A rental firm needs a wheeled tennis ball launcher that it can hire out to clubs and coaches by the day. Strangers load it into vans, drop it off kerbs and leave it out in the dew. One person must be able to wheel it to the court, fill it and start a drill within minutes. The player sets height, speed, spin, direction and timing at the machine or by a radio remote. At the depot, worn parts must come off with hand tools, without drilling or cutting.

Clubs use ordinary tennis balls, new and worn, and plug the machine into an earthed outlet beside the court. Courts slope a little, and their gates are narrow.

| Need | Target or limit |
|---|---|
| Volume | 800 a year |
| Works cost | 1,500 dollars at most |
| Balls held | 300 |
| Ball | 65.4 to 68.6 mm, 56.0 to 59.4 g |
| Launch speed | up to 30 m/s, with topspin or backspin |
| Upward aim | level to 45° |
| Sideways aim | 11° each way |
| Feed rate | up to 50 balls a minute |
| Supply | 120 V, 60 Hz, NEMA 5-15 outlet, 420 W |
| Mass without balls | 52 kg at most |
| Gate to pass | 760 mm clear |
| Stored length and height | 800 and 1,250 mm at most |
| Slope to stand on, full | 10°, any way |
| Handling shock, full | 3 times its weight |
| Mains parts | out of reach of a finger; kept dry in a light shower |

## Design

**Decisions**

1. **Loads first.** The heaviest 300 balls weigh 300 x 0.0594 = 17.8 kg. With a 47.9 kg machine that makes 65.7 kg, or 645 N. A kerb drop at three times this puts 645 x 3 / 2 = 968 N on each road wheel. These figures size the frame, the axle and the handles.

2. **Throwing at 30 m/s with either spin.** One wheel against a fixed shoe rolls the ball, so the ball leaves at half the rim speed. It would need 60 m/s, or about 6,400 rpm at a 90 mm radius, and could spin the ball one way only. Two wheels, driven separately, give both spins.
   - At 3,600 rpm a 90 mm radius runs at 2π x 0.09 x 60 = 34 m/s, which leaves 4 m/s for slip and spin together.
   - A ball takes 0.5 x 0.0594 x 34² = 34 J. At one a second that is 34 W plus squeezing losses, against two 150 W motors.
   - The 46 mm gap squeezes balls by 19 to 23 mm. The motor flanges have wide holes, so the depot can reset the gap.
   - The treads are polyurethane moulded round die-cast aluminium cores, and twelve plugs lock each tread through its rim.

3. **Aim the head, not the machine.** A turntable under everything would swing 65.7 kg and need a base of its own. Inside a standing cabinet, only a yoke and a head of about 15 kg move. One motor stands on each side of the head to balance it.

4. **Lifting the head.** The head is estimated at 11.5 kg, with its weight about 80 mm behind the pivot: 11.5 x 9.81 x 0.08 = 9 N m.
   - A 42 mm planetary gearmotor, held to 2 A, turns a Tr10 x 2 screw in an acetal nut. About 420 N reaches the link.
   - The lever is 50 mm with the head level and 39 mm in a lob, which gives 21 and 16 N m.
   - The screw locks itself, so no brake is needed. A 6800 bearing takes its thrust.
   - Travel is 0 to 50°, with hard stops at -1.9 and 52°.

5. **Swinging the head.** On a 10° side slope the head and yoke, 14.8 kg centred about 80 mm behind the post, pull sideways with 14.8 x 9.81 x sin 10° x 0.08 = 2.0 N m. A 1.8 N m worm gearmotor works through a 32 mm crank and an 85 mm lever: 1.8 x 85 / 32 = 4.8 N m. The yoke hangs from a 20 mm steel post in two 6004 bearings, 24 mm apart. At three times their weight the head and yoke load each bearing with 3 x 11.6 / 0.024 = 1.5 kN, against a static rating of about 5 kN.

6. **One ball at a time.** A plain funnel bridges over its hole. A turning disc with four 86 mm pockets takes single balls instead.
   - At 18 rpm it passes 72 pockets a minute. If five in six fill, that is 60 balls.
   - The disc has a fifth of the hopper's plan area, so it carries about 35 N. With a friction of 0.5 at a 93 mm mean radius it needs 1.6 N m; the worm gearmotor gives 3.
   - A sloping baffle keeps the heap off the drop hole, and a polyurethane finger breaks bridges.
   - The ball falls through a 78 mm opening and a stretch hose into a chute curved about the elevation axis. The hose therefore follows only the swing.

7. **A shell under 52 kg without press tools.** The walls of cabinet and hopper take about 1.96 m² of sheet. In 2 mm 5052 aluminium that is 10.6 kg; in 1.2 mm steel it would be 18.5 kg, and the machine would weigh about 56 kg. Laser cutting and folding suit 800 a year and the cost aim, since no piece waits for a press tool. The shell hangs on a welded frame of 25 x 25 x 3 aluminium tube. With 968 N at mid-span a top rail sees 968 x 339 / 4 / 1,735 = 47 MPa, and about 51 MPa at the screw seat nearby.

8. **Rolling, standing, stowing.** Four castors would let a full machine run away on 10° with 645 x sin 10° = 112 N. Two 254 mm wheels in front and two rubber-footed legs behind stand by themselves on the level. Nose downhill on 10°, with the weight about 605 mm up, the feet carry only 645 x (180 cos 10° - 605 sin 10°) / 339 = 137 N. To hold 112 N takes a friction of 0.8; dry rubber barely gives that and wet rubber about 0.5, or 69 N.
   - Two rubber wedges in the hire kit go under the fronts of the road wheels and take the other 43 N. They rise at 20°, so the wheels, which carry 498 N, would need 498 x tan 20° = 181 N to climb them. To stay put they need a friction of tan 20° = 0.36, which wet rubber gives. A label on the hopper says to set them before filling it.
   - The 12.7 mm steel axle sees 968 x 31.5 / 201 = 152 MPa in a kerb drop.
   - With the weight taken 180 mm behind the axle, lifting needs 645 x 180 / 679 = 171 N, or 86 N a hand.
   - The handles turn 165° on their legs and lie against the hopper.

9. **Mains and controls.** Filter, speed drives, 24 V supply and drive board sit in one closed box behind the side panel, with vents 2.4 mm wide and an unbroken roof. A breaker and a two-pole rocker cut everything. The player's panel tilts behind the hopper, with dials, keypad and a door. A radio receiver sits on the hopper's rear corner.

**Making**

- Laser, brake and rolls: cabinet, hopper and control box, powder coated; guards, chute, electrical box and sensor brackets, left bare.
- Laser, then drilling, tapping or reaming: yoke arms, motor plates, deck.
- Saw and drilling jig: frame tubes and legs. Handles are draw-bent.
- Turning: post, spindle, bearing housings, pivot pins, lead screw.
- Milling and routing: screw block, acetal nut, HDPE feed disc.
- Die casting and moulding: wheel cores and treads, 1,600 a year of each.
- Bought: motors, bearings, rod ends, switches, sensors, drives, road wheels, grips, hose and fasteners.

**Cables**

- Motor and sensor leads plug into three keyed sockets under the electrical box.
- Both pitching motor cables hang in loops that allow for the furthest aim.
- The 24 V ball sensor, limit switches and 5 V angle sensors have plugs of different pitch, so one kind cannot enter another's header.

**Assembly**

1. Weld the frame, set its rivet nuts and fit the window roof.
2. Screw on the deck with the feed motor and direction drive.
3. Bring in the yoke from the rear, push its post up through the bearings, lock it and connect the direction link.
4. Slide in the head, screw in the pivot pins, connect the tilt link and add the chute.
5. Press the feed spindle together on the bench, then screw it to the deck.
6. Fit the side and front panels, electrical box, hose, rear panel, axle and wheels.
7. Build and rivet the hopper round the feed disc.
8. Add legs, handles, control box and cables, then calibrate.

**Service**

- With the control cables unplugged and the baffle and stirrer out, the riveted hopper lifts off as one piece after ten screws in all.
- The electrical box slides out backward once the rear panel and hose are off.
- At 35° a key reaches the upper wheel's screw through the left arm.

**Check against the brief**

| Target | Verdict |
|---|---|
| 800 a year, 1,500 dollars | Not costed; folded sheet, sawn tube and bought road wheels serve it, but parts, labour and tools must be priced before release |
| 300 balls | Met: loosely poured, the largest need 300 x 0.169 / 0.57 = 89 litres, and the hopper holds about 101 level |
| Ball size | Met: the tightest place before the wheels, between deck and baffle, is 71 mm high, against 68.6 mm |
| 30 m/s, both spins | To be tested: the most spin, with rims at 34 and 26 m/s, leaves nothing for slip; less spin or faster motors must make room |
| Level to 45° | Met: 0 to 50° |
| 11° each way | Met: 13° |
| 50 balls a minute | To be tested; 60 expected |
| 120 V, 420 W | Missed at full load: pitching motors 2 x 90 x 1.9 = 342 W, feed 14 W and aiming 24 x (2 + 0.6) = 62 W take 418 W before losses. The drive board must feed and aim by turns, so that the pitching motors run unloaded while it aims |
| 52 kg | Met as drawn: 47.9 kg; stop, brake, arm sensing and lips must fit in the other 4.1 kg |
| 760 mm gate | Met: 640 mm |
| Stored 800 x 1,250 mm | Met: 720 x 1,210 mm, handles folded, panel leaning 5° |
| 10° slope, full | To be tested: nose downhill in the wet, the wedges must hold 43 N, and the wheels need 181 N to climb them; without wedges it can slide. Tipping is estimated at about 15° |
| Shock of three times the weight | To be tested: landing on one wheel doubles the stresses to 304 MPa in the axle and 102 MPa in the rail, which yield near 400 and 170 MPa. The frame's welds, yielding near 65 MPa, must be worked out |
| Finger, shower and dew | To be tested; the rocker needs a splash boot and the boards a coating, neither in the model yet |
| Depot repairs with hand tools | Met for the units under Service; the road wheels' push-on caps may need renewing once prised off. Removing the lower wheel, acetal nut and bearings must be tried |
| Settings, at the machine or by remote | Dials and keypad set all five; a handset for the receiver must be added |
| One person, ready in minutes | To be timed; lifting takes 86 N a hand |

**Trade-offs, and what must change**

- The hopper's rim stands 1,055 mm up, which makes balls harder to load. A rim 100 mm lower would save 1.2 kg, but it would take away 0.31 m² x 100 mm = 31 litres and leave a heap that sheds balls on a rough path. The panel sits high enough to tilt over the rim.
- The hopper floor slopes only 9.5° at the front, so the last few balls may stay behind; if they do, that wing must be steeper.
- There is no separate emergency stop, only the rocker. A latching stop button by the panel must cut every drive and brake both pitching wheels.
- A hand pushed through the window can reach the wheels, and an opening that lets a ball out lets a child's arm in. An arm there must trip the brake, and the guards' lips must stand too close to the treads to draw a finger in; a warning must say that the treads can still burn skin as they run down.
- From 49° the link's upper rod end passes very close to the acetal nut and relies on its tapered neck. The nut's window must be chamfered underneath to clear it.
- The elevation drive's chip is estimated to run within a few degrees of its limit if a jam lasts, so the board must cut the current once the head stalls.

**Next steps**

Both steps hold up the release; the model that follows doesn't have what the first one lays out, nor the wedges and their label.

1. Lay out stop, brake, arm sensing and lips, time the wheels' run-down and probe the lips with a child's test finger.
2. Try the wedges under a full machine on a wet 10° slope, and find the angle at which it tips.

design.py (build123d, millimetres) builds the pieces and their assembly, and ends with product, the parts list, where each made piece names the folder of its shop programs. Its other words: bodies: what moves as one, the first standing still; joins: how the copies of a body hold; joints: a tree, each at 0 in the pose drawn; stops: copies that meet at the end of a range; loops: pins that close a linkage; couples: gears, screws, belts and cables; followers: pushed along until they touch; springs: their two ends; cables: drawn only; order: each copy with the way it comes from, and how far; show: about six seconds of the product at work; comes_out: pulls right out; in_place: wound, tied or threaded where it sits; carries: the load of its use; yearly: how many are made in a year; spec: the ratings, loads, sizes and flows of such a product; turn: leaves its place by turning; drives: what moves each axis; tools: tool points with their payload. Part 1 of 4:

FILE: design.py
"""Club tennis ball machine: 300-ball hopper, feed disc, and a two-wheel pitching head that aims inside the cabinet.

The ball leaves toward +y, the handles point to -y. Panels of the standing machine are drawn about its origin, on the
floor under the cabinet's middle; the yoke, the head and the control box are drawn about their own pivots.
"""
from functools import cache
from math import acos, asin, atan2, copysign, cos, degrees, hypot, radians, sin, sqrt, tan

from build123d import *


# ---------------------------------------------------------------- stock and standard sizes
PANEL, THIN, STRONG = 2, 1.5, 3  # sheet thicknesses
BEND_R = {1.5: 1.5, 2: 2, 3: 4}  # inside radius by thickness
SEAM = 0.8  # each edge stands back so far from a folded corner
ROLL_TAIL = 6  # the rolls leave an end straight
CLEAR = {3: 3.4, 4: 4.5, 5: 5.5, 6: 6.6}  # clearance holes by thread
CLINCH = {4: (5.4, 7.9, 2, 0.9), 5: (6.4, 8.7, 2, 0.9), 6: (8.7, 11, 4, 2.2)}  # hole, body, height, shank
RIVET_HOLE, SINK_D = 4.1, 9  # SINK_D: of an M4 countersunk head
RIVET_NUT = {5: (7, 7.9, 9.8), 6: (9, 9.9, 12.8)}  # hole, countersink, depth when set flush
WASHER_T, HEAVY_WASHER = 1.6, (17, 6.4, 3)  # M6
PENNY_WASHER, SERRATED_WASHER = (25, 5.3, 1.5), (10, 5.3, 0.6)  # M5
STANDOFF_HOLE = {3: 4.2, 4: 7.1}
SOCKET_HOLE = (15, 19)  # modular panel socket
CORD_D = 8.4  # SJT 16/3
BALL = 67  # ITF ball, 65.4 to 68.6

# ---------------------------------------------------------------- cabinet and frame
CAB_X, CAB_Y, CAB_CUT, CAB_FOOT = 184, 242, 38, 105
DECK_Z, DECK_T, DECK_FRONT = 640, 5, 208
WINDOW_X, SILL_Z = 100, 335
ROOF_FRONT_Z, ROOF_REAR_Z = 638, 585
CHEEK_Y = 115  # roof and cheeks end short of the yoke, so that the head reaches 50 degrees
TUBE, TUBE_WALL, TUBE_R = 25, 3, 2  # welded inner frame
FRAME_X = CAB_X - PANEL - TUBE / 2
RAIL_L = 2 * FRAME_X - TUBE
FRONT_Y = 147.5
REAR_Y = FRONT_Y - RAIL_L - TUBE
MID_RAIL_Y = 44.5
RAIL_Z = DECK_Z - DECK_T - TUBE / 2
UPRIGHT_FOOT, UPRIGHT_TOP = 108, RAIL_Z - TUBE / 2
TOP_RAIL_Y = (REAR_Y - TUBE / 2, 202)
SIDE_SCREW_Z, TOP_SCREW_Y = (278, 510), (-37, FRONT_Y, 192)
DECK_SCREW_X, ROOF_SCREW_X, HOPPER_SCREW_Y, DRIVER_HOLE = 125, 70, (-130, 0, 130), 8
FRONT_SCREW_Y, FRONT_SCREW_Z = 229, (130, 220, 305)
BOND_AT = (103, -CAB_Y, 305)  # earth screw of the rear panel

# ---------------------------------------------------------------- running gear
WHEEL_R, WHEEL_W, WHEEL_RIM_R = 127, 44, 104
AXLE_D = 12.7  # 1/2 inch, for the wheels' bores and push caps
WHEEL_X = CAB_X + 6 + WHEEL_W / 2
AXLE_L = 2 * (WHEEL_X + WHEEL_W / 2 + 6.5)
LEG_D, LEG_WALL = 25.4, 2
LEG_X = CAB_X + PANEL + WASHER_T + LEG_D / 2
LEG_FOOT, LEG_TOP, LEG_BOLT_Z = 8, 457, (167, 395)
RUBBER_BORE = 0.97 * LEG_D  # feet and grips stretch onto the tube
SPIGOT_D, SPIGOT_Z, SPIGOT_HOLE = 21, (152, 532), 6.2  # it carries the handle, and fills the leg at both bolts
KNOB_Z, HANDLE_FOLD = 508, 165  # a handle folds forward until it lies against the hopper
HANDLE_RISE, HANDLE_R, HANDLE_SLOPE, HANDLE_REACH = 103, 65, 13, 358
GRIP_L = 125

# ---------------------------------------------------------------- hopper
HOP_X, HOP_Y, HOP_CUT, HOP_KNEE, HOP_TOP = 273, 295, 56, 700, 1055  # 300 of the largest balls lie below the rim
HOP_BASE_X, HOP_BASE_Y, HOP_BASE_CUT = 213, 247, 15
RIM_W, RIM_LIP, LAP = 18, 10, 22
LIP_BACK = 9  # the lips end short of the corners, to let the brake's punch in
LAP_Z, SEAM_RIVET_Z = (707, 1044), (715, 766, 817, 868, 919, 970, 1019, 1036)
FLOOR_T, FLOOR_Z, FLOOR_EDGE_Z, FLOOR_FLAT, FLOOR_CUT, FLOOR_TAB = STRONG, 705, 742, 156, 70, 24
LOAD_Z, BALL_SQUASH = (795, 955), 2  # the lowest balls flatten under the load
FLOOR_RIVET_Z, FLOOR_RIVET_X, FLOOR_RIVET_Y = 728, 140, range(-152, 153, 76)
DRIP_X, DRIP_Y, DRIP_SCREW_X, DRIP_SCREW_Y = (185, 216), (-55, 155), 201, (-45, 145)  # sheds the hopper's run-off clear of the switches

# ---------------------------------------------------------------- feeder
FEED_Y, DISC_D, DISC_T, DISC_LIFT, DISC_RECESS = -88, 280, 35, 32, (62, 16)  # a pocketed ball lies level with the disc's top
POCKETS, POCKET_D, POCKET_R, POCKET_EDGE = 4, 86, 90, 2
DROP_Y = FEED_Y - POCKET_R
COLLAR_D, COLLAR_WALL, COLLAR_L = 82, 2, 20
CHUTE_D = COLLAR_D - 2 * COLLAR_WALL
HUB_D, HUB_SHOULDER_D, HUB_FLANGE_D, HUB_FLANGE_T, HUB_FOOT, HUB_TOP, HUB_SCREW_R, HUB_SET_Z = 20, 26, 55, 6, 1, 154, 20, 7.5  # the housing's screws go down past the flange
FEED_SEAT_Z, FEED_FLANGE_T, SET_KEY_HOLE = 12, 5, 4  # two 6004 bearings carry the disc, above the set screw
STIRRER_D, STIRRER_HOLE, STIRRER_Z, STIRRER_REACH, STIRRER_TAIL = 12, 11.8, 142, 180, 15  # it breaks bridges, and bends aside under the full heap
BAFFLE_Y, BAFFLE_X, BAFFLE_Z, BAFFLE_REAR_Z = (-156, -182, -280), (160, 172), 711, 738.1  # it covers the drop hole and the bay behind it
PILLAR_AT = [(s * x, y) for x, y in ((137, BAFFLE_Y[0] - 9), (112, 24)) for s in (-1, 1)]  # under the hopper's floor; the rear pair carries the baffle
SENSOR_AT = (-POCKET_R * sin(radians(50)), FEED_Y - POCKET_R * cos(radians(50)))
WORM_HOLES = [(x, y) for x in (-35, 13) for y in (-15, 15)]  # 58 x 40 worm gear motor, M4
GEAR_SHAFT, WORM_OUT = 8, (15, 12)  # shaft beyond the face, and its flat

# ---------------------------------------------------------------- direction axis
POST_Y, PIVOT_Z, SWING, SWING_STOP = 92, 380, 13, 14  # it aims to SWING; the crank meets its stops at SWING_STOP
POST_D, POST_HEAD_D, POST_HEAD_T, POST_TOP, POST_PIN_X = 20, 40, 5, 657, 15
BEARING_D, BEARING_W, SPACER_L = 42, 12, 12  # 6004
BEARING_SEAT = BEARING_D - 0.02  # N7
HOUSING_D, HOUSING_FLANGE_D, HOUSING_FLANGE_T, HOUSING_LIP, HOUSING_SCREW_R = 52, 78, 6, 4, 32
YOKE_T, YOKE_X, YOKE_Y, YOKE_TOP = 8, 62, 24, 210  # the arms end at YOKE_TOP, under the bridge
LEVER_R, CRANK_R, LINK_L, CRANK_T, LEVER_SPACER = 85, 32, 130, 10, 8  # the link keeps the crank and its stops behind the upper wheel's crown
CRANK_AT = (LEVER_R - CRANK_R, POST_Y - LINK_L)
STANDOFF_L = 35
STANDOFF_AT = [(x, CRANK_AT[1] + y) for x in (0, 98) for y in (-23, 23)]
MOUNT_Z = DECK_Z - DECK_T - STANDOFF_L  # top of the direction motor's plate
EYE_W, EYE_REACH = 9, 30  # M6 rod end
LINK_Z = PIVOT_Z + YOKE_TOP - LEVER_SPACER - EYE_W / 2
CRANK_Z = LINK_Z + EYE_W / 2 + WASHER_T
POT_RISE, POT_FOOT, POT_SCREWS, POT_LEAD_AT, POT_LEAD_HOLE = 26, 44, (56, 67), (-102, 105), 10
ANGLE_SENSOR, ANGLE_HOLES, MAGNET_BORE, MAGNET_L = (34, 18, 6), (-12, 12), 6.1, 3  # a Hall sensor reads a magnet in the axle's end, across 1 mm of air
MAGNET_WELL = (12, 2.5)  # the magnet stands free in it, so that the steel doesn't short its poles
SWITCH_HOLES, SWITCH_T, PLUNGER_X, PLUNGER_TIP = [(-11.1, -5.15), (11.1, 5.15)], 10.3, -8, 10.6  # V3 microswitch
SWITCH_PRESS, SWITCH_TRAVEL = 1.7, 2.2  # it trips at 1; a stop holds the drive at SWITCH_PRESS
STOP_D, STOP_L, CRANK_STOP_R, CRANK_TAIL, NUT_STOP_Y = 12, 8, 22, 24, -83

# ---------------------------------------------------------------- elevation axis and head
ELEVATION, ELEVATION_STOPS = 20, (-1.9, 52)  # it aims from 0 to 50 degrees
GAP_Y, GAP, TREAD_R, TREAD_W, TREAD_HOLLOW_R, TREAD_LAND_R = -80, 46, 90, 48, 51, 93
PITCH_Z = TREAD_R + GAP / 2
CORE_R, CORE_W, CORE_RIM, CORE_WEB, CORE_HUB_R, CORE_HUB_W, CORE_DRAFT, CORE_FILLET = 85, 40, 5, 4, 11, 32, 2.5, 1.5
TREAD_LINING_R, TREAD_PLUG_D, TREAD_PLUG_Z, TREAD_PLUGS = 76, 6, 11, 12  # the tread wraps the rim and lines it down to the web; plugs join both layers
SHAFT_D, KEY = 12.7, 3.18  # 1/2 inch motor shaft, 1/8 inch key
PLATE_X, PLATE_T = 40, 8
PLATE_OUT = PLATE_X + PLATE_T
MOTOR_D, MOTOR_L, MOTOR_NOSE_D, MOTOR_FLANGE, MOTOR_FLANGE_T, MOTOR_SCREW_R, MOTOR_FLANGE_HOLE = 90, 88, 48, 96, 8, 56, 9  # the flange's wide holes set the wheel gap
GUARD_R, GUARD_THROAT, GUARD_TAIL_Z, GUARD_WRAP, GUARD_SCREW_Z = 97, (-9, 42), 70, 80, (78, 104)  # a guard's throat ends about 7 from the tread
PLATE_FRONT, PLATE_REAR, NOSE_Y, NOSE_Z = GAP_Y + GUARD_R, GAP_Y - GUARD_R, -214, 66
CHUTE_R, CHUTE_INNER_R, CHUTE_TOP, CHUTE_END, CHUTE_FRONT = 315, 240, 62, 50, -226  # an arc about the elevation axis, which the falling ball meets at a graze
INLET_Y, CHUTE_SCREW_AT = DROP_Y - POST_Y, [(-250, 6), (-250, -22), (-274, -8)]
GUIDE_R, GUIDE_W, GUIDE_FLOOR, GUIDE_BACK, GUIDE_END, GUIDE_FLANGE_Y = 75, 74, -34, -308, -140, (-190, -150)
GUIDE_CENTRE = (GUIDE_BACK + GUIDE_R, GUIDE_FLOOR + GUIDE_R)
GUIDE_SCREW_AT = [(y, GUIDE_FLOOR - 16) for y in (-179, -161)]
CROSS_D, CROSS_AT = 16, [(7, 54), (7, -54), (-202, -48)]  # two lie behind the guards, the third under the guide, out of the ball's way
PIN_D, PIN_THREAD, PIN_TIP, PIN_RELIEF, PIN_HEAD_D, PIN_FLATS, PIN_FLATS_L, BUSH_D, BUSH_FLANGE_T = 12, 8, -8, (6.2, 2), 20, 17, 8, 18, 3
WHEEL_KEY_HOLE, WHEEL_KEY_ELEVATION = 26, 35  # at this elevation a key reaches the upper wheel's screw through the left arm
STUD_R, STUD_ANGLE, STUD_SPACER, ROD_L = 50, 183, 32, 68
SCREW_X = -(PLATE_OUT + STUD_SPACER + EYE_W / 2)
SCREW_Y, NUT_PIN_Y, GUIDE_ROD_Y, GUIDE_ROD_D, GUIDE_ROD_FOOT = -69, -47, -24, 10, -8
GUIDE_ROD_SEAT = GUIDE_ROD_D - 0.03
LEAD_D, LEAD, LEAD_FOOT, LEAD_HEAD_D, LEAD_SET_Z = 10, 2, 10, 16, 96  # Tr10 x 2, drawn plain like the other threads
BLOCK_X, BLOCK_Y, BLOCK_Z, BLOCK_LIP, BLOCK_SCREW_Z, BLOCK_SINK = -103, (-91, -14), (77, 110), 3, (85, 102), (8, 4.5)
THRUST_D, THRUST_W = 19, 5  # 6800 bearing
THRUST_SEAT = THRUST_D - 0.01  # K7
NUT_X, NUT_Y, NUT_Z, NUT_WINDOW, NUT_FINGER_Y = (-98, -63.5), (-103, -14), (-7, 10), (9.2, 23), -99
NUT_BOSS_W, NUT_BOSS_L = 19.5, 18  # lengthens the guide, so that the link's pull beside the screw doesn't cock the nut
BLOCK_MIDDLE, BLOCK_SIZE, BLOCK_BORE = ((BLOCK_X - YOKE_X) / 2 - SCREW_X, sum(BLOCK_Y) / 2 - SCREW_Y), (-YOKE_X - BLOCK_X, BLOCK_Y[1] - BLOCK_Y[0], BLOCK_Z[1] - BLOCK_Z[0]), 16
NUT_MIDDLE, NUT_SIZE = (sum(NUT_X) / 2 - SCREW_X, sum(NUT_Y) / 2 - NUT_PIN_Y), [b - a for a, b in (NUT_X, NUT_Y, NUT_Z)]
NUT_BOSS_Y = NUT_Y[1] - NUT_BOSS_W / 2 - NUT_PIN_Y

# ---------------------------------------------------------------- elevation motor, from its data sheet
PLANET_D = 42  # gearbox diameter
PLANET_MOTOR = 41.8  # motor diameter
PLANET_GEAR = 41.5  # gearbox length, longer with each stage
PLANET_CAN = 67  # motor length behind it
PLANET_ENC = 0  # encoder's length behind the motor, without its plug; 0 without one
PLANET_SHAFT = 8  # shaft diameter
PLANET_FLAT = 7  # shaft thickness at the flat
PLANET_CUT = 16  # length of the flat
PLANET_E = 22  # shaft length from the front face
PLANET_BOSS = 25  # centring boss diameter
PLANET_BH = 2.5  # centring boss height
PLANET_PCD = 32  # bolt circle
PLANET_N = 4  # tapped holes
PLANET_MS = 4  # thread of the holes
PLANET_DEEP = 8  # depth of the holes

# ---------------------------------------------------------------- electrical box
EBOX_X, EBOX_Z, EBOX_SCREW_Z, EAVE = -130, (405, 609), (480, 585), 4
EBOX_PEG_Z, EBOX_PEG_HOLE, EBOX_SWING = (430, 540), 9.5, 9  # its front hangs on two pegs; its rear swings inward, and it slides out backward
EBOX_Y = (REAR_Y + TUBE / 2, FRONT_Y - TUBE / 2)
STRIP_X = -(CAB_X - PANEL)
STRIP_WINDOW_Y, STRIP_WINDOW_Z = (-165, 130), (555, 608)
STRIP_Z, ROCKER_Y, BREAKER_Y, SOCKET_Y = 582, 100, 52, -8
CORD_AT, TIE_Z, PLUG_AT = (-150, 541), (190, 360), (-LEG_X, -163, 100)
COVER_SCREW_X, COVER_SCREW_Y = -146, (-140, 10)
SUPPLY_AT, DRIVE_AT, BOARD_AT, FILTER_AT = (62, 464), [(-130, 464), (-48, 464)], (-38, 560), (92, 538)
SUPPLY_HOLES = [(x, y) for x in (-52.5, 52.5) for y in (-38.5, 38.5)]
DRIVE_HOLES = [(x, y) for x in (-32, 32) for y in (-40, 40)]
FILTER_HOLES = [(-29, 0), (29, 0)]
DRIVE_BOARD, CONTROL_BOARD, BOARD_T, BOARD_LIFT = (150, 76), (100, 64), 1.6, 8
DRIVE_PLUGS = {"feed motor": (68, 20), "direction motor": (68, 9), "ball sensor": (68, -4), "direction limits": (68, -18), "elevation motor": (-68, -18), "elevation limits": (-68, -6),
               "elevation pot": (-68, 7), "direction pot": (-68, 20), "supply": (-50, -31), "lower wheel": (50, -31), "upper wheel": (36, -31), "control box": (10, 31)}
CONTROL_PLUGS = {"height": (-30, -25), "speed": (-14, -25), "spin": (14, -25), "feed rate": (30, -25), "base": (-43, 0), "random": (43, -12), "bypass": (43, -2), "receiver": (43, 11), "keypad": (20, 25)}
OUTLET_X, OUTLET_Y, OUTLET_WAYS, OUTLET_PITCH = -168, (-60, -128, -104), (22, 4, 4), 4.2  # keyed sockets underneath: harness, upper motor, lower motor
EARTH_AT, STRIP_EARTH_AT = (-166, 522), (-168, -164)
CLIP_LIFT = 4.6  # the pitching motors' cables run down the left upright, and along the rear rail
VENT, VENT_Y, VENT_Z, INTAKE_Y = (2.4, 14), range(-152, 124, 8), 594, range(-24, 124, 5)  # too narrow for a finger or a 2.5 mm wire

# ---------------------------------------------------------------- control box
TILT_Y, TILT_Z, LEAN = -316, 1005, 5
BOX_X, BOX_Y, BOX_Z, BEZEL, RECESS = 320, (-87, -37), (-218, 198), 34, 30
OPEN_X, OPEN_Z = BOX_X - BEZEL, (BOX_Z[0] + BEZEL, BOX_Z[1] - BEZEL)
FACE_Y = BOX_Y[0] + RECESS
FACE_LIFT = BOX_Y[1] - FACE_Y
FACE_SCREW_AT = [(s * x, z) for s in (-1, 1) for x, z in ((240, 154), (276, 120), (276, -115), (240, -148))]
DIAL_AT = [(-110, -30), (-30, -30), (50, -30), (50, -105)]  # height, speed, spin, feed rate
TOGGLE_AT = [(130, -30), (130, -105)]  # random direction, remote bypass
KEYPAD_AT, KEYPAD = (0, 82), (300, 110)
CONTROL_BOARD_AT, POT_SHAFT = (0, 50), 6
BOX_SOCKET_X = (-250, 250)
DOOR_X, DOOR_Z, DOOR_TAB_X, DOOR_TAB_Z = 284, (-179, 162), 310, (-139, -60)
DOOR_LIFT_X, DOOR_LIFT = 296, 30  # the tabs' ends are bent out for a fingertip
DOOR_PIVOT, DOOR_SCREW_X, DOOR_OPEN = (BOX_Y[0] + 10, -166), 225, 90
STAY_X, STAY_Z, STAY_H, STAY_W, STAY_T, STAY_PLAY, STAY_PIN, STAY_PEG = 260, 40, 9, 12, 2, 0.2, 4, 18  # two folding stays carry the open door
STAY_HOLES = [(x, -STAY_H, -9) for x in (-14, 14)]
LINING, DISC_SPRING = (16, 5.3, 1), (10, 5.2, 0.5, 0.06)  # at each door pivot; the spring's cone is 0.25 high when free
CRADLE_X, BRACKET_H, BRACKET_SCREW_X, CRADLE_RIVET_X = 240, 32, (-200, -70, 70, 200), (-220, -75, 75, 220)  # the knobs stand free, off the hopper's cut corners
TILT_NUT_HOLE, TILT_WASHER = 8.66, (28, 6.4, WASHER_T)
RECEIVER_Z, RECEIVER_SCREWS = 915, (-35, 35)

# ---------------------------------------------------------------- places
X, Y, Z = Vector(1, 0, 0), Vector(0, 1, 0), Vector(0, 0, 1)
UP = (Align.CENTER, Align.CENTER, Align.MIN)
DOWN = (Align.CENTER, Align.CENTER, Align.MAX)
SIDES = (-1, 1)


def seat(at, way, across=None):
    """A place whose z axis points along way."""
    return Location(Plane(Vector(at), x_dir=across, z_dir=way))


def polar(radius, angle):
    return radius * cos(radians(angle)), radius * sin(radians(angle))


def nut_height(elevation):
    """Height of the lead nut's pin above the elevation axis."""
    y, z = polar(STUD_R, STUD_ANGLE + elevation)
    return z + sqrt(ROD_L**2 - (y - NUT_PIN_Y) ** 2)


def crank_angle(direction):
    """The crank's angle for a direction of the head."""
    x, y = polar(LEVER_R, direction)
    x, y = x - CRANK_AT[0], y + POST_Y - CRANK_AT[1]
    return degrees(atan2(y, x) - acos((CRANK_R**2 + x * x + y * y - LINK_L**2) / (2 * CRANK_R * hypot(x, y))))


def board_holes(size):
    return [(x * (size[0] / 2 - 5), y * (size[1] / 2 - 5)) for x in SIDES for y in SIDES]


YOKE = Pos(0, POST_Y, PIVOT_Z)
HEAD = YOKE * Rot(ELEVATION, 0, 0)
BOX = Pos(0, TILT_Y, TILT_Z) * Rot(-LEAN, 0, 0)
FEED = Pos(0, FEED_Y, DECK_Z)
FEED_MOTOR = Pos(0, FEED_Y, DECK_Z - DECK_T) * Rot(0, 0, 180)
FEED_MOTOR_SCREWS = [FEED_MOTOR * Pos(*at, DECK_T) for at in WORM_HOLES]
HUB_SHOULDER_Z, DISC_SEAT_Z = FEED_SEAT_Z + 2 * BEARING_W, DISC_LIFT + DISC_RECESS[1]
SWING_MOTOR = seat((*CRANK_AT, MOUNT_Z), -Z, X)
STUD_AT = polar(STUD_R, STUD_ANGLE)
PITCH_MOTORS = [HEAD * seat((s * PLATE_OUT, GAP_Y, s * PITCH_Z), -s * X, Y) for s in (1, -1)]  # upper, lower
MOTOR_HOLES = [polar(MOTOR_SCREW_R, 45 + 90 * k) for k in range(4)]
GUARD_SCREWS = [[seat((s * (PLATE_X + PLATE_T / 2), y, e * z), way) for y, z, way in spots for s in SIDES] for e, spots in (  # upper, lower; into the plates' edges
    (1, [(PLATE_FRONT, z, Y) for z in GUARD_SCREW_Z]), (-1, [(PLATE_FRONT, GUARD_SCREW_Z[0], Y), (PLATE_REAR, GUARD_SCREW_Z[1], -Y)]))]
GUIDE_SCREWS = [seat((s * PLATE_OUT, *at), s * X) for s in SIDES for at in GUIDE_SCREW_AT]
PLANET_HOLES = [polar(PLANET_PCD / 2, 45 + 90 * k) for k in range(4)]
HOUSING_HOLES = [polar(HOUSING_SCREW_R, 45 + 90 * k) for k in range(4)]
HUB_HOLES = [polar(HUB_SCREW_R, 45 + 90 * k) for k in range(4)]
CRANK_W = 18
SWING_SWITCHES = [Pos(*CRANK_AT, MOUNT_Z - STRONG - SWITCH_T / 2) * Rot(0, 0, crank_angle(s * SWING_STOP)) * seat((26 - PLUNGER_X, s * (CRANK_W / 2 + PLUNGER_TIP - SWITCH_PRESS), 0), -s * Z, X) for s in SIDES]
CRANK_STOPS = [Pos(*CRANK_AT, MOUNT_Z - STRONG) * Rot(0, 0, crank_angle(s * SWING_STOP)) * seat((-CRANK_STOP_R, -s * (CRANK_W + STOP_D) / 2, 0), -Z) for s in SIDES]  # against its tail
NUT_HEIGHTS = [nut_height(e) for e in ELEVATION_STOPS]
NUT_STOP = seat((-YOKE_X, NUT_STOP_Y, NUT_HEIGHTS[1] + NUT_Z[0] - STOP_D / 2), -X)  # on the yoke; at the other end the nut meets the screw block
LIFT_SWITCHES = [seat((-YOKE_X - SWITCH_T / 2, NUT_FINGER_Y + PLUNGER_X, z + s * (PLUNGER_TIP - SWITCH_PRESS)), s * X, -Y)
                 for s, z in ((1, NUT_HEIGHTS[0] + NUT_Z[1]), (-1, NUT_HEIGHTS[1] + NUT_Z[0]))]  # on the yoke
SWING_SWITCH_SCREWS = [seat((p * Pos(*h)).position - Z * SWITCH_T / 2, -Z) for p in SWING_SWITCHES for h in SWITCH_HOLES]
LIFT_SWITCH_SCREWS = [seat((p * Pos(*h)).position - X * SWITCH_T / 2, -X) for p in LIFT_SWITCHES for h in SWITCH_HOLES]
SIDE_SCREWS = {s: [seat((s * CAB_X, y, z), s * X) for y, z in [(FRONT_Y, z) for z in SIDE_SCREW_Z] + [(y, RAIL_Z) for y in TOP_SCREW_Y]] for s in SIDES}
REAR_SCREWS = [seat((s * (CAB_X + PANEL), REAR_Y, RAIL_Z), s * X) for s in SIDES]  # behind the handles
FRONT_SCREWS = [seat((s * (WINDOW_X - PANEL), FRONT_SCREW_Y, z), -s * X) for s in SIDES for z in FRONT_SCREW_Z]
LEG_BOLTS = [seat((s * (LEG_X + LEG_D / 2), REAR_Y, z), s * X) for s in SIDES for z in LEG_BOLT_Z]
DECK_SCREWS = [seat((s * DECK_SCREW_X, y, DECK_Z), Z) for s in SIDES for y in (MID_RAIL_Y, FRONT_Y)]
ROOF_SCREWS = [seat((s * ROOF_SCREW_X, FRONT_Y - TUBE / 2 - PANEL, RAIL_Z), -Y) for s in SIDES]
HOPPER_SCREWS = [seat((s * FRAME_X, y, DECK_Z + PANEL), Z) for s in SIDES for y in HOPPER_SCREW_Y]
SEAM_RIVETS = [seat((s * HOP_X, e * (HOP_Y - HOP_CUT - LAP / 2 + 1), z), s * X) for s in SIDES for e in SIDES for z in SEAM_RIVET_Z]
FLOOR_SIDE_RIVETS = [seat((s * HOP_X, y, FLOOR_RIVET_Z), s * X) for s in SIDES for y in FLOOR_RIVET_Y]
FLOOR_END_RIVETS = [seat((s * FLOOR_RIVET_X, e * HOP_Y, FLOOR_RIVET_Z), e * Y) for e in SIDES for s in SIDES]
DRIP_SCREWS = [seat((-DRIP_SCREW_X, y, DECK_Z - THIN), -Z) for y in DRIP_SCREW_Y]
BRACKET_SCREWS = [seat((x, -HOP_Y - STRONG, TILT_Z), -Y) for x in BRACKET_SCREW_X]
RECEIVER = seat((HOP_X - HOP_CUT / 2 - 1, HOP_CUT / 2 - 1 - HOP_Y, RECEIVER_Z), X - Y, X + Y)
EBOX_SCREWS = [seat((-RAIL_L / 2 + THIN, REAR_Y, z), X) for z in EBOX_SCREW_Z]
EBOX_PEGS = [seat((-FRAME_X, EBOX_Y[1], z), -Y) for z in EBOX_PEG_Z]
OUTLETS = [seat((OUTLET_X, y, EBOX_Z[0]), -Z, Y) for y in OUTLET_Y]
COVER_SCREWS = [seat((COVER_SCREW_X, y, z), s * Z) for s, z in zip(SIDES, EBOX_Z) for y in COVER_SCREW_Y]
STRIP_EARTH = seat((*STRIP_EARTH_AT, EBOX_Z[0]), -Z)
HANDLES = [Pos(s * LEG_X, REAR_Y, LEG_TOP) for s in SIDES]
HANDLE_WAY = Vector(0, *polar(1, 180 - HANDLE_SLOPE))
HANDLE_BEND_END = Vector(0, HANDLE_R * (sin(radians(HANDLE_SLOPE)) - 1), HANDLE_RISE + HANDLE_R * cos(radians(HANDLE_SLOPE)))
HANDLE_END = HANDLE_BEND_END + HANDLE_WAY * HANDLE_REACH


def in_ebox(at):
    """A place on the inside of the electrical box's back; its x runs to the rear, its y up."""
    return seat((EBOX_X - THIN, *at), -X, -Y)


def on_strip(y, z=STRIP_Z):
    return seat((STRIP_X, y, z), -X, -Y)


def on_face(at, lift=0):
    """A place on the back of the control face, in the control box's frame; its x runs right, its y up."""
    return seat((at[0], FACE_Y - lift, at[1]), -Y, X)


UNIT_SCREWS = [in_ebox(at) * seat((*h, -THIN), -Z) for at, spots in ((SUPPLY_AT, SUPPLY_HOLES), (DRIVE_AT[0], DRIVE_HOLES), (DRIVE_AT[1], DRIVE_HOLES), (FILTER_AT, FILTER_HOLES)) for h in spots]
DRIVE_STANDOFFS = [in_ebox(BOARD_AT) * Pos(*h, -THIN) for h in board_holes(DRIVE_BOARD)]
CONTROL_STANDOFFS = [on_face(CONTROL_BOARD_AT, -FACE_LIFT) * Pos(*h) for h in board_holes(CONTROL_BOARD)]
BOX_SOCKETS = [seat((x, sum(BOX_Y) / 2, BOX_Z[0]), -Z, X) for x in BOX_SOCKET_X]
STAY_ENDS = Vector(0, FACE_Y - PANEL - STAY_H, STAY_Z), Vector(0, BOX_Y[0] + STAY_H, STAY_Z)  # on the face, on the door
STAY_SPAN = (STAY_ENDS[0] - (Pos(0, *DOOR_PIVOT) * Rot(DOOR_OPEN, 0, 0) * Pos(STAY_ENDS[1] - Vector(0, *DOOR_PIVOT))).position).length
STAY_L = STAY_SPAN / 2 / cos(asin((STAY_W + STAY_PIN) / 2 / STAY_PEG) / 2)
STAY_KNEE = (STAY_ENDS[0] + STAY_ENDS[1]) / 2 - Z * sqrt(STAY_L**2 - (STAY_ENDS[0] - STAY_ENDS[1]).length ** 2 / 4)
STAY_ARMS, STAY_LINKS = ([seat(end + X * s * (STAY_X + e * (STAY_T + STAY_PLAY / 2)), -e * s * X, STAY_KNEE - end) for s in SIDES] for end, e in zip(STAY_ENDS, (1, -1)))
STAY_FEET = [seat(p.position - p.z_axis.direction * (STAY_T + STAY_PLAY), p.z_axis.direction, -s * Z) for leaves in (STAY_ARMS, STAY_LINKS) for s, p in zip(SIDES, leaves)]
STAY_SCREWS = [p * seat(at, Y) for p in STAY_FEET[:2] for at in STAY_HOLES]  # on the face
CRADLE_RIVETS = [seat((x, BOX_Y[1] + STRONG, 0), Y) for x in CRADLE_RIVET_X]


# ---------------------------------------------------------------- features
def holes(d, places, reach=4):
    """Holes of diameter d through the given places, reach to either side of them."""
    with Locations(*places):
        Cylinder(d / 2, 2 * reach, mode=Mode.SUBTRACT)


def nut_seats(places, d=5):
    """Holes for rivet nuts in a tube's wall; each place points out of the tube."""
    hole, sink, _ = RIVET_NUT[d]
    with Locations(*places):
        CounterSinkHole(hole / 2, sink / 2, TUBE_WALL + 1, 90)


def sketch(plane, corners, radius=0, first=0):
    """An outline on a plane, from points in space; the corners from the one numbered first on are rounded."""
    flat = [plane.to_local_coords(Vector(c)) for c in corners]
    face = Face(Wire.make_polygon([(p.X, p.Y, 0) for p in flat]))
    if radius:
        face = face.fillet_2d(radius, [v for v in face.vertices() if any((Vector(v) - p).length < 1e-3 for p in flat[first:])])
    return plane * face


def wall(corners, inward, t, radius=0, first=0):
    """Sheet metal: the first wall. Its corners lie on one face of the sheet, and the metal lies inward of them."""
    corners = [Vector(c) for c in corners]
    face = sketch(Plane(corners[0], z_dir=inward), corners, radius, first)
    extrude(face, t, dir=inward)
    return face, Vector(inward), t


def flange(parent, corners, gap=0, seam=0, relief=0, radius=0):
    """Sheet metal: an edge flange, bent from the parent wall along its first two corners (the mould line).

    gap: the bend stops so far from either end. seam: both side edges stand back so far. relief: width of the slots
    beside a flange that starts within an edge. radius: of its free corners."""
    face, inward, t = parent
    corners = [Vector(c) for c in corners]
    a, b = corners[:2]
    along, length = (b - a).normalized(), (b - a).length
    out = along.cross(inward) * (1 if along.cross(inward).dot(a - face.center()) > 0 else -1)
    rise = (corners[-1] - a - along * along.dot(corners[-1] - a)).normalized()
    angle = atan2(rise.dot(inward), rise.dot(out))
    reach = BEND_R[t] + t if angle > 0 else -BEND_R[t]
    setback, normal = reach * tan(angle / 2), inward * cos(angle) - out * sin(angle)
    flat = Plane(a, z_dir=inward)
    beside = relief or 2 * setback + t
    strip = [a - along * beside, b + along * beside, b + along * beside - out * setback, a - along * beside - out * setback]
    extrude(face.intersect(sketch(flat, strip)).faces(), t, dir=inward, mode=Mode.SUBTRACT)
    if relief:
        with BuildSketch(*[Plane(at - out * setback, x_dir=out, z_dir=inward) for at in (a - along * relief / 2, b + along * relief / 2)]) as slots:
            Rectangle(2 * t, relief)
        extrude(slots.sketch, t, dir=inward, mode=Mode.SUBTRACT)
    corners = [c + along * seam * (1 if k in (0, 3) else -1) for k, c in enumerate(corners)]
    corners[:2] = [p + (q - p) * (setback / rise.dot(q - p)) for p, q in ((corners[0], corners[-1]), (corners[1], corners[2]))]
    start, end = max(gap, along.dot(corners[0] - a)), min(length - gap, along.dot(corners[1] - a))
    root = [a + along * s - out * setback for s in (start, end)]
    hinge = Axis(root[0] + inward * reach, out.cross(inward) * (1 if angle > 0 else -1))
    revolve(sketch(Plane(root[0], z_dir=out), [*root, root[1] + inward * t, root[0] + inward * t]), hinge, abs(degrees(angle)))
    return wall(corners, normal, t, radius, 2)


def turned(profile):
    """A body of revolution about z, from (radius, z) points."""
    revolve(Plane.XZ * Face(Wire.make_polygon(profile)), Axis.Z)


def ring(outside, bore, length, edge=0):
    with BuildPart() as part:
        Cylinder(outside / 2, length, align=UP)
        Cylinder(bore / 2, length, align=UP, mode=Mode.SUBTRACT)
        if edge:
            chamfer(part.edges().filter_by(GeomType.CIRCLE), edge)
    return part.part


def box_tube(plane, start, end):
    with BuildSketch(plane.offset(start)) as section:
        RectangleRounded(TUBE, TUBE, TUBE_R)
        Rectangle(TUBE - 2 * TUBE_WALL, TUBE - 2 * TUBE_WALL, mode=Mode.SUBTRACT)
    extrude(section.sketch, end - start)


# ---------------------------------------------------------------- frame and deck
def make_front_upright():
    with BuildPart() as upright:  # +x is outboard
        box_tube(Plane.XY, UPRIGHT_FOOT, UPRIGHT_TOP)
        holes(AXLE_D + 0.3, [seat((0, 0, WHEEL_R), X)], TUBE)
        nut_seats([seat((TUBE / 2, 0, z), X) for z in SIDE_SCREW_Z] + [seat((0, s * TUBE / 2, z), s * Y) for s in SIDES for z in EBOX_PEG_Z])  # in both faces, to suit left and right
    return upright.part


def make_rear_upright():
    with BuildPart() as upright:
        box_tube(Plane.XY, UPRIGHT_FOOT, UPRIGHT_TOP)
        nut_seats([seat((TUBE / 2, 0, z), X) for z in LEG_BOLT_Z], 6)
        nut_seats([seat((-TUBE / 2, 0, z), -X) for z in EBOX_SCREW_Z])
    return upright.part


def make_top_rail():
    with BuildPart() as rail:
        box_tube(Plane.ZX, *TOP_RAIL_Y)
        nut_seats([seat((s * TUBE / 2, y, 0), s * X) for s in SIDES for y in (REAR_Y, *TOP_SCREW_Y)])  # in both sides, to suit left and right
        nut_seats([Pos(0, y, TUBE / 2) for y in HOPPER_SCREW_Y])
    return rail.part


def make_deck_rail():
    with BuildPart() as rail:
        box_tube(Plane.YZ, -RAIL_L / 2, RAIL_L / 2)
        nut_seats([Pos(s * DECK_SCREW_X, 0, TUBE / 2) for s in SIDES] + [seat((s * ROOF_SCREW_X, -TUBE / 2, 0), -Y) for s in SIDES])
        holes(DRIVER_HOLE, [seat((s * ROOF_SCREW_X, TUBE / 2, 0), Y) for s in SIDES])  # a driver reaches the roof's screws through the rear rail
    return rail.part


def make_bottom_rail():
    with BuildPart() as rail:
        box_tube(Plane.YZ, -RAIL_L / 2, RAIL_L / 2)
        holes(4, [Pos(0, 0, -TUBE / 2)])  # vent and drain
    return rail.part


def make_deck():
    x, rear, cut = CAB_X - PANEL - 0.5, -CAB_Y + PANEL + 0.5, CAB_CUT
    with BuildPart() as deck:
        with BuildSketch() as plan:
            Polygon((cut - x, rear), (x - cut, rear), (x, rear + cut), (x, DECK_FRONT - 10), (x - 10, DECK_FRONT), (10 - x, DECK_FRONT), (-x, DECK_FRONT - 10), (-x, rear + cut), align=None)
            fillet(plan.vertices(), 5)
        extrude(amount=DECK_T)
        holes(CHUTE_D, [Pos(0, DROP_Y)], DECK_T)
        holes(14, [Pos(0, FEED_Y)], DECK_T)
        holes(CLEAR[6], [Pos(*at) for at in PILLAR_AT], DECK_T)
        with Locations(*[Pos(p.position.X, p.position.Y, DECK_T) for p in FEED_MOTOR_SCREWS]):
            CounterSinkHole(CLEAR[4] / 2, SINK_D / 2, DECK_T, 90)
        holes(HOUSING_D + 0.4, [Pos(0, POST_Y)], DECK_T)
        holes(CLEAR[5], [Pos(p.position.X, p.position.Y) for p in DECK_SCREWS + HOPPER_SCREWS], DECK_T)
        holes(POT_LEAD_HOLE, [Pos(*POT_LEAD_AT)], DECK_T)
        holes(12, [Pos(*SENSOR_AT)], DECK_T)  # tapped M12 x 1
        holes(5, [Pos(x, middle + y) for middle in (POST_Y, FEED_Y) for x, y in HOUSING_HOLES], DECK_T)
        holes(4, [Pos(*at) for at in STANDOFF_AT] + [Pos(x, POST_Y) for x in POT_SCREWS], DECK_T)
    return deck.part


def make_collar():
    return ring(COLLAR_D, CHUTE_D, COLLAR_L)


# ---------------------------------------------------------------- cabinet
def side_panel(s):
    """Side, front corner, window post and cheek in one piece; s is -1 on the left."""
    def edge(x, y):
        return [(s * x, y, CAB_FOOT), (s * x, y, DECK_Z)]

    rear, knee, corner, post = edge(CAB_X, REAR_Y - 10.5), edge(CAB_X, CAB_Y - CAB_CUT), edge(CAB_X - CAB_CUT, CAB_Y), edge(WINDOW_X, CAB_Y)
    cheek = [(224, DECK_Z), (CHEEK_Y, ROOF_REAR_Z), (CHEEK_Y, 410), (160, SILL_Z), (220, SILL_Z), (220, CAB_FOOT)]
    with BuildPart() as panel:
        side = wall(rear + knee[::-1], -s * X, PANEL)
        bevel = flange(side, knee + corner[::-1])
        front = flange(bevel, corner + post[::-1])
        flange(front, post + [(s * WINDOW_X, y, z) for y, z in cheek], radius=4)
        holes(CLEAR[5], SIDE_SCREWS[s] + REAR_SCREWS, 5)
        holes(CLEAR[6] + 0.4, [seat((s * CAB_X, REAR_Y, z), X) for z in LEG_BOLT_Z])
        holes(AXLE_D + 1.3, [seat((s * CAB_X, FRONT_Y, WHEEL_R), X)])
        holes(CLINCH[4][0], FRONT_SCREWS, 5)
        if s < 0:
            with BuildSketch(Plane.YZ.offset(-CAB_X)):  # window for the switch strip, with the cord's notch
                with Locations((sum(STRIP_WINDOW_Y) / 2, sum(STRIP_WINDOW_Z) / 2)):
                    RectangleRounded(STRIP_WINDOW_Y[1] - STRIP_WINDOW_Y[0], STRIP_WINDOW_Z[1] - STRIP_WINDOW_Z[0], 2)
                with Locations((CORD_AT[0], CORD_AT[1] + 10)):
                    SlotCenterToCenter(20, 28, rotation=90)
            extrude(amount=PANEL, mode=Mode.SUBTRACT)
    return panel.part


def make_left_panel():
    return side_panel(-1)


def make_right_panel():
    return side_panel(1)


def make_rear_panel():
    def edge(x, y):
        return [(x, y, CAB_FOOT), (x, y, DECK_Z)]

    x = CAB_X + PANEL  # it laps over the side panels, and the legs hide the seams
    with BuildPart() as panel:
        back = wall(edge(CAB_CUT - x, -CAB_Y) + edge(x - CAB_CUT, -CAB_Y)[::-1], Y, PANEL)
        for s in SIDES:
            knee = edge(s * x, CAB_CUT - CAB_Y)
            bevel = flange(back, edge(s * (x - CAB_CUT), -CAB_Y) + knee[::-1])
            flange(bevel, knee + edge(s * x, REAR_Y + 11)[::-1])
        holes(CLEAR[5], [seat(BOND_AT, Y), *REAR_SCREWS])
        with BuildSketch(Plane.YZ):  # it slides off the slackened leg bolts
            with Locations(*[(REAR_Y + 10, z) for z in LEG_BOLT_Z]):
                SlotCenterToCenter(20, CLEAR[6] + 0.4)
        extrude(amount=x, both=True, mode=Mode.SUBTRACT)
    return panel.part


def make_front_panel():
    x = WINDOW_X
    with BuildPart() as panel:
        front = wall([(-x, CAB_Y, CAB_FOOT), (x, CAB_Y, CAB_FOOT), (x, CAB_Y, SILL_Z), (-x, CAB_Y, SILL_Z)], -Y, PANEL)
        for s in SIDES:
            flange(front, [(s * x, y, z) for y, z in ((CAB_Y, CAB_FOOT), (CAB_Y, SILL_Z - 5), (220, SILL_Z - 5), (220, CAB_FOOT))], radius=3)
        flange(front, [(5 - x, CAB_Y, SILL_Z), (x - 5, CAB_Y, SILL_Z), (x - 5, CAB_Y - 14, SILL_Z), (5 - x, CAB_Y - 14, SILL_Z)], radius=3)  # the sill
        holes(CLEAR[4], FRONT_SCREWS)
    return panel.part


def make_window_roof():
    x, rear = WINDOW_X - 0.5, FRONT_Y - TUBE / 2 - PANEL
    front = CAB_Y - 1
    slope = Vector(0, ROOF_REAR_Z - ROOF_FRONT_Z, front - rear).normalized()
    with BuildPart() as roof:
        ceiling = wall([(-x, rear, ROOF_REAR_Z), (x, rear, ROOF_REAR_Z), (x, front, ROOF_FRONT_Z), (-x, front, ROOF_FRONT_Z)], slope, PANEL)
        flange(ceiling, [(-x, rear, ROOF_REAR_Z), (x, rear, ROOF_REAR_Z), (x, rear, RAIL_Z + 10), (-x, rear, RAIL_Z + 10)], radius=4)
        holes(CLEAR[5], ROOF_SCREWS)
    return roof.part


# ---------------------------------------------------------------- hopper
def hopper_rim(parent, a, b):
    """The rim, folded inward and down again, along the wall's top edge from a to b."""
    a, b = Vector(*a, HOP_TOP), Vector(*b, HOP_TOP)
    mitre = (b - a).normalized() * RIM_W * tan(radians(22.5))
    c, d = b + parent[1] * RIM_W - mitre, a + parent[1] * RIM_W + mitre
    top = flange(parent, [a, b, c, d], seam=SEAM)
    back = (b - a).normalized() * LIP_BACK
    flange(top, [d + back, c - back, c - back - Z * RIM_LIP, d + back - Z * RIM_LIP], radius=2)


def make_hopper_side():
    y, base = HOP_Y - HOP_CUT, HOP_BASE_Y - HOP_BASE_CUT
    with BuildPart() as panel:
        side = wall([(HOP_X, -y, HOP_KNEE), (HOP_X, y, HOP_KNEE), (HOP_X, y, HOP_TOP), (HOP_X, -y, HOP_TOP)], -X, PANEL)
        hopper_rim(side, (HOP_X, -y), (HOP_X, y))
        taper = flange(side, [(HOP_X, -y, HOP_KNEE), (HOP_X, y, HOP_KNEE), (HOP_BASE_X, base, DECK_Z), (HOP_BASE_X, -base, DECK_Z)], seam=SEAM)
        inner = FRAME_X - 11.5
        flange(taper, [(HOP_BASE_X, SEAM - base, DECK_Z), (HOP_BASE_X, base - SEAM, DECK_Z), (inner, base - 20, DECK_Z), (inner, 20 - base, DECK_Z)], radius=3)
        holes(RIVET_HOLE, SEAM_RIVETS + FLOOR_SIDE_RIVETS)
        holes(CLEAR[5] + 0.5, [Pos(FRAME_X, y, DECK_Z) for y in HOPPER_SCREW_Y])
        holes(CLINCH[4][0], [Rot(0, 0, 180) * p for p in DRIP_SCREWS])  # on the right they stay open, as drains
    return panel.part


def make_drip_strip():
    with BuildPart() as strip:
        with BuildSketch():
            with Locations((-sum(DRIP_X) / 2, sum(DRIP_Y) / 2)):
                RectangleRounded(DRIP_X[1] - DRIP_X[0], DRIP_Y[1] - DRIP_Y[0], 2)
        extrude(amount=THIN)
        holes(CLEAR[4], [Pos(-DRIP_SCREW_X, y) for y in DRIP_SCREW_Y])
    return strip.part

def hopper_end(e):
    """End wall with both corners, their laps, rims and tapers; e is -1 at the rear."""
    x, lap_x, base = HOP_X - HOP_CUT, HOP_X - PANEL, HOP_BASE_X - HOP_BASE_CUT
    y, knee, foot = e * HOP_Y, e * (HOP_Y - HOP_CUT + PANEL), e * HOP_BASE_Y
    with BuildPart() as panel:
        end = wall([(-x, y, HOP_KNEE), (x, y, HOP_KNEE), (x, y, HOP_TOP), (-x, y, HOP_TOP)], -e * Y, PANEL)
        hopper_rim(end, (-x, y), (x, y))
        for s in SIDES:
            low, high = [(s * x, y, HOP_KNEE), (s * lap_x, knee, HOP_KNEE)], [(s * x, y, HOP_TOP), (s * lap_x, knee, HOP_TOP)]
            corner = flange(end, [low[0], high[0], high[1], low[1]], gap=4.5)
            hopper_rim(corner, high[0][:2], high[1][:2])
            flange(corner, [*low, (s * HOP_BASE_X, foot - e * HOP_BASE_CUT, DECK_Z), (s * base, foot, DECK_Z)], gap=2.5, seam=SEAM + 0.4)
            flange(corner, [(s * lap_x, knee - e * step, z) for step, z in ((0, LAP_Z[0]), (0, LAP_Z[1]), (LAP, LAP_Z[1]), (LAP, LAP_Z[0]))], relief=PANEL, radius=3)
        taper = flange(end, [(-x, y, HOP_KNEE), (x, y, HOP_KNEE), (base, foot, DECK_Z), (-base, foot, DECK_Z)], gap=2.5, seam=SEAM)
        flange(taper, [(SEAM - base, foot, DECK_Z), (base - SEAM, foot, DECK_Z), (base - 50, foot - e * 20, DECK_Z), (50 - base, foot - e * 20, DECK_Z)], radius=3)
        holes(RIVET_HOLE, SEAM_RIVETS + FLOOR_END_RIVETS, 5)
        if e < 0:
            holes(CLEAR[5], BRACKET_SCREWS, 6)
            holes(CLEAR[4], [RECEIVER * Pos(0, z) for z in RECEIVER_SCREWS])
    return panel.part


def make_hopper_front():
    return hopper_end(1)


def make_hopper_rear():
    return hopper_end(-1)


def octagon(x, y, cut, z, middle=0):
    return [Vector(a, b + middle, z) for a, b in ((cut - x, -y), (x - cut, -y), (x, cut - y), (x, y - cut), (x - cut, y), (cut - x, y), (-x, y - cut), (-x, cut - y))]


FLOOR_INNER = octagon(FLOOR_FLAT, FLOOR_FLAT, FLOOR_CUT, FLOOR_Z, FEED_Y)
FLOOR_OUTER = octagon(HOP_X - PANEL - FLOOR_T, HOP_Y - PANEL - FLOOR_T, FLOOR_CUT, FLOOR_EDGE_Z)


def make_hopper_floor():
    """Eight wings slope from the walls down to the feed disc."""
    inner, outer = FLOOR_INNER, FLOOR_OUTER
    with BuildPart() as floor:
        flat = wall(inner, Z, FLOOR_T)
        for k in range(8):
            a, b = outer[k], outer[(k + 1) % 8]
            wing = flange(flat, [inner[k], inner[(k + 1) % 8], b, a], gap=3, seam=1.5)
            for point, _ in [hit for p in HOPPER_SCREWS for hit in wing[0].find_intersection_points(Axis(p.position, Z))]:
                holes(12, [seat(point, wing[1])])  # way in to the hopper's screws
            if k % 2 == 0:
                step = (b - a).normalized() * 45
                flange(wing, [a + step, b - step, b - step - Z * FLOOR_TAB, a + step - Z * FLOOR_TAB], relief=3, radius=3)
        holes(DISC_D + 6, [Pos(0, FEED_Y, FLOOR_Z)])
        holes(CLEAR[6], [Pos(*at, FLOOR_Z) for at in PILLAR_AT])
        holes(RIVET_HOLE, FLOOR_SIDE_RIVETS + FLOOR_END_RIVETS, 6)
    return floor.part


# ---------------------------------------------------------------- running gear
def make_axle():
    with BuildPart() as axle:
        Cylinder(AXLE_D / 2, AXLE_L)
        chamfer(axle.edges().filter_by(GeomType.CIRCLE), 0.8)
    return axle.part


def make_leg():
    with BuildPart() as leg:
        with BuildSketch(Plane.XY.offset(LEG_FOOT)):
            Circle(LEG_D / 2)
            Circle(LEG_D / 2 - LEG_WALL, mode=Mode.SUBTRACT)
        extrude(amount=LEG_TOP - LEG_FOOT)
        holes(CLEAR[6], [seat((0, 0, z), X) for z in LEG_BOLT_Z], LEG_D)
    return leg.part


def make_spigot():
    with BuildPart() as spigot:
        Cylinder(SPIGOT_D / 2, SPIGOT_Z[1] - SPIGOT_Z[0], align=UP)
        chamfer(spigot.edges().filter_by(GeomType.CIRCLE), 1)
        holes(SPIGOT_HOLE, [seat((0, 0, z - SPIGOT_Z[0]), X) for z in LEG_BOLT_Z], LEG_D)
        holes(6, [seat((0, 0, KNOB_Z - SPIGOT_Z[0]), X)], LEG_D)  # tapped for the knob
    return spigot.part


def handle_holes(s):
    """For the knob's screw: one with the handle out, one with it folded"""
    return [Rot(0, 0, -s * turn) * seat((s * LEG_D / 2, 0, KNOB_Z - LEG_TOP), s * X) for turn in (0, HANDLE_FOLD)]


def handle(s):
    with BuildPart() as tube:
        with BuildLine() as path:
            Line((0, 0, 0), (0, 0, HANDLE_RISE))
            TangentArc((0, 0, HANDLE_RISE), HANDLE_BEND_END, tangent=Z)
            Line(HANDLE_BEND_END, HANDLE_END)
        with BuildSketch():
            Circle(LEG_D / 2)
            Circle(LEG_D / 2 - LEG_WALL, mode=Mode.SUBTRACT)
        sweep(path=path.line)
        holes(CLEAR[6], handle_holes(s))
    return tube.part


def make_left_handle():
    return handle(-1)


def make_right_handle():
    return handle(1)


# ---------------------------------------------------------------- feeder
def make_feed_housing():
    r, flange_r, bore, lip, top = HOUSING_D / 2, HOUSING_FLANGE_D / 2, BEARING_SEAT / 2, 18.5, HUB_SHOULDER_Z
    with BuildPart() as housing:
        turned([(lip, 0), (flange_r, 0), (flange_r, FEED_FLANGE_T), (r, FEED_FLANGE_T), (r, top - 1), (r - 1, top), (bore + 0.5, top), (bore, top - 0.5), (bore, FEED_SEAT_Z), (lip, FEED_SEAT_Z)])
        holes(CLEAR[5], [Pos(*at) for at in HOUSING_HOLES], FEED_FLANGE_T)
        holes(SET_KEY_HOLE, [seat((-r, 0, HUB_SET_Z), X)], r / 2)  # way in to the set screw
    return housing.part


HUB_BORE_L = 14


def make_feed_hub():
    """A spindle: journal, the disc's flange, and the stirrer's post."""
    r, shoulder, flange_r, post, bore = HUB_D / 2, HUB_SHOULDER_D / 2, HUB_FLANGE_D / 2, HUB_D / 2 - 0.05, GEAR_SHAFT / 2
    under = DISC_SEAT_Z - HUB_FLANGE_T
    with BuildPart() as hub:
        turned([(bore, HUB_FOOT), (r - 0.5, HUB_FOOT), (r, HUB_FOOT + 0.5), (r, HUB_SHOULDER_Z), (shoulder, HUB_SHOULDER_Z), (shoulder, under), (flange_r, under), (flange_r, DISC_SEAT_Z),
                (post, DISC_SEAT_Z), (post, HUB_TOP - 2), (post - 2, HUB_TOP), (0, HUB_TOP), (0, HUB_FOOT + HUB_BORE_L), (bore, HUB_FOOT + HUB_BORE_L)])
        holes(5, [Pos(*at, DISC_SEAT_Z) for at in HUB_HOLES], HUB_FLANGE_T)
        holes(5, [seat((-r, 0, HUB_SET_Z), X)], r)  # set screw on the shaft's flat
        holes(STIRRER_HOLE, [seat((0, 0, STIRRER_Z), Y)], r)
    return hub.part


def make_feed_disc():
    with BuildPart() as disc:
        with BuildSketch():
            Circle(DISC_D / 2)
            with PolarLocations(POCKET_R, POCKETS, start_angle=45):
                Circle(POCKET_D / 2, mode=Mode.SUBTRACT)
        extrude(amount=DISC_T)
        chamfer([w.edge() for w in disc.faces().sort_by(Axis.Z)[-1].inner_wires()], POCKET_EDGE)
        holes(HUB_D, [Pos()], DISC_T)
        holes(DISC_RECESS[0], [Pos()], DISC_RECESS[1])
        holes(CLEAR[5], [Pos(*at) for at in HUB_HOLES], DISC_T)
    return disc.part


def make_stirrer():
    """Polyurethane rod, 95 Shore A, pushed through the hub's post."""
    with BuildPart() as finger:
        with BuildSketch(Plane.XY.offset(-STIRRER_TAIL)):
            Circle(STIRRER_D / 2)
        extrude(amount=STIRRER_TAIL + STIRRER_REACH)
    return finger.part


def make_feed_baffle():
    """Its edge skims the disc, just above the pocketed balls; its slope carries the heap and lies on the floor's rear wing."""
    (front, knee, rear), (x, wide) = BAFFLE_Y, BAFFLE_X
    with BuildPart() as baffle:
        edge = wall([(-x, knee, BAFFLE_Z), (x, knee, BAFFLE_Z), (x, front, BAFFLE_Z), (-x, front, BAFFLE_Z)], Z, STRONG, 4, 2)
        flange(edge, [(-x, knee, BAFFLE_Z), (x, knee, BAFFLE_Z), (wide, rear, BAFFLE_REAR_Z), (-wide, rear, BAFFLE_REAR_Z)], seam=SEAM, radius=4)
        holes(CLEAR[6], [Pos(*at, BAFFLE_Z) for at in PILLAR_AT[:2]])
    return baffle.part


# ---------------------------------------------------------------- direction axis
POST_FOOT = PIVOT_Z + YOKE_TOP  # where the yoke rests on the post's head
POST_L, POST_THREAD_L, POST_PITCH = POST_TOP - POST_FOOT, 12, 1
HOUSING_L = HOUSING_LIP + 2 * BEARING_W + SPACER_L


def make_post():
    r, head = POST_D / 2, POST_HEAD_D / 2
    with BuildPart() as post:
        turned([(0, -POST_HEAD_T), (head, -POST_HEAD_T), (head, 0), (r, 0), (r, POST_L - 1), (r - 1, POST_L), (MAGNET_BORE / 2, POST_L), (MAGNET_BORE / 2, POST_L - MAGNET_L), (0, POST_L - MAGNET_L)])
        holes(MAGNET_WELL[0], [Pos(0, 0, POST_L)], MAGNET_WELL[1])
        holes(4, [Pos(POST_PIN_X, 0)], POST_HEAD_T)
    return post.part


def make_post_housing():
    """z = 0 is the top of the flange. Both bearings go in from there, onto the lip."""
    r, flange_r, bore, lip = HOUSING_D / 2, HOUSING_FLANGE_D / 2, BEARING_SEAT / 2, 18.5
    with BuildPart() as housing:
        turned([(bore + 0.5, 0), (flange_r, 0), (flange_r, -HOUSING_FLANGE_T), (r, -HOUSING_FLANGE_T), (r, 1 - HOUSING_L), (r - 1, -HOUSING_L), (lip, -HOUSING_L), (lip, HOUSING_LIP - HOUSING_L), (bore, HOUSING_LIP - HOUSING_L), (bore, -0.5)])
        holes(CLEAR[5], [Pos(*at) for at in HOUSING_HOLES], HOUSING_FLANGE_T)
    return housing.part


def make_inner_spacer():
    return ring(26, POST_D + 0.2, SPACER_L)


def make_outer_spacer():
    return ring(BEARING_D - 0.3, 37, SPACER_L)


def yoke_arm(x, outline):
    """The yoke's pieces are drawn about the crossing of both aiming axes."""
    wall([(x, *p) for p in [(YOKE_Y, YOKE_TOP), (-YOKE_Y, YOKE_TOP), *outline, (-YOKE_Y, -YOKE_Y), (YOKE_Y, -YOKE_Y)]], X, YOKE_T, 6, 2)
    holes(BUSH_D, [seat((0, 0, 0), X)], YOKE_X)


def make_right_arm():
    with BuildPart() as arm:
        yoke_arm(YOKE_X - YOKE_T, [(-YOKE_Y, 186), (-11, 170), (-11, 60), (-YOKE_Y, 30)])  # waisted for the upper motor
        holes(4, [seat((YOKE_X, 0, z), X) for z in POT_SCREWS], YOKE_T)
    return arm.part


def make_left_arm():
    tail = [(-152, 70), (-170, 16), (-284, 16), (-284, -32), (-92, -32), (SCREW_Y, -10), (SCREW_Y, 12), (-YOKE_Y, 12)]
    with BuildPart() as arm:  # it carries the elevation drive, and the chute on its tail
        yoke_arm(-YOKE_X, [(-YOKE_Y, 186), (SCREW_Y, 114), (-128, 102), *tail])
        holes(5, [seat((-YOKE_X, NUT_PIN_Y, z), X) for z in BLOCK_SCREW_Z], YOKE_T)
        holes(3, LIFT_SWITCH_SCREWS, SWITCH_T + YOKE_T)
        holes(6, [NUT_STOP], YOKE_T)
        holes(CLEAR[4], [seat((-YOKE_X, *at), X) for at in CHUTE_SCREW_AT], YOKE_T)
        holes(WHEEL_KEY_HOLE, [Rot(WHEEL_KEY_ELEVATION, 0, 0) * seat((-YOKE_X, GAP_Y, PITCH_Z), X)], YOKE_T)
    return arm.part
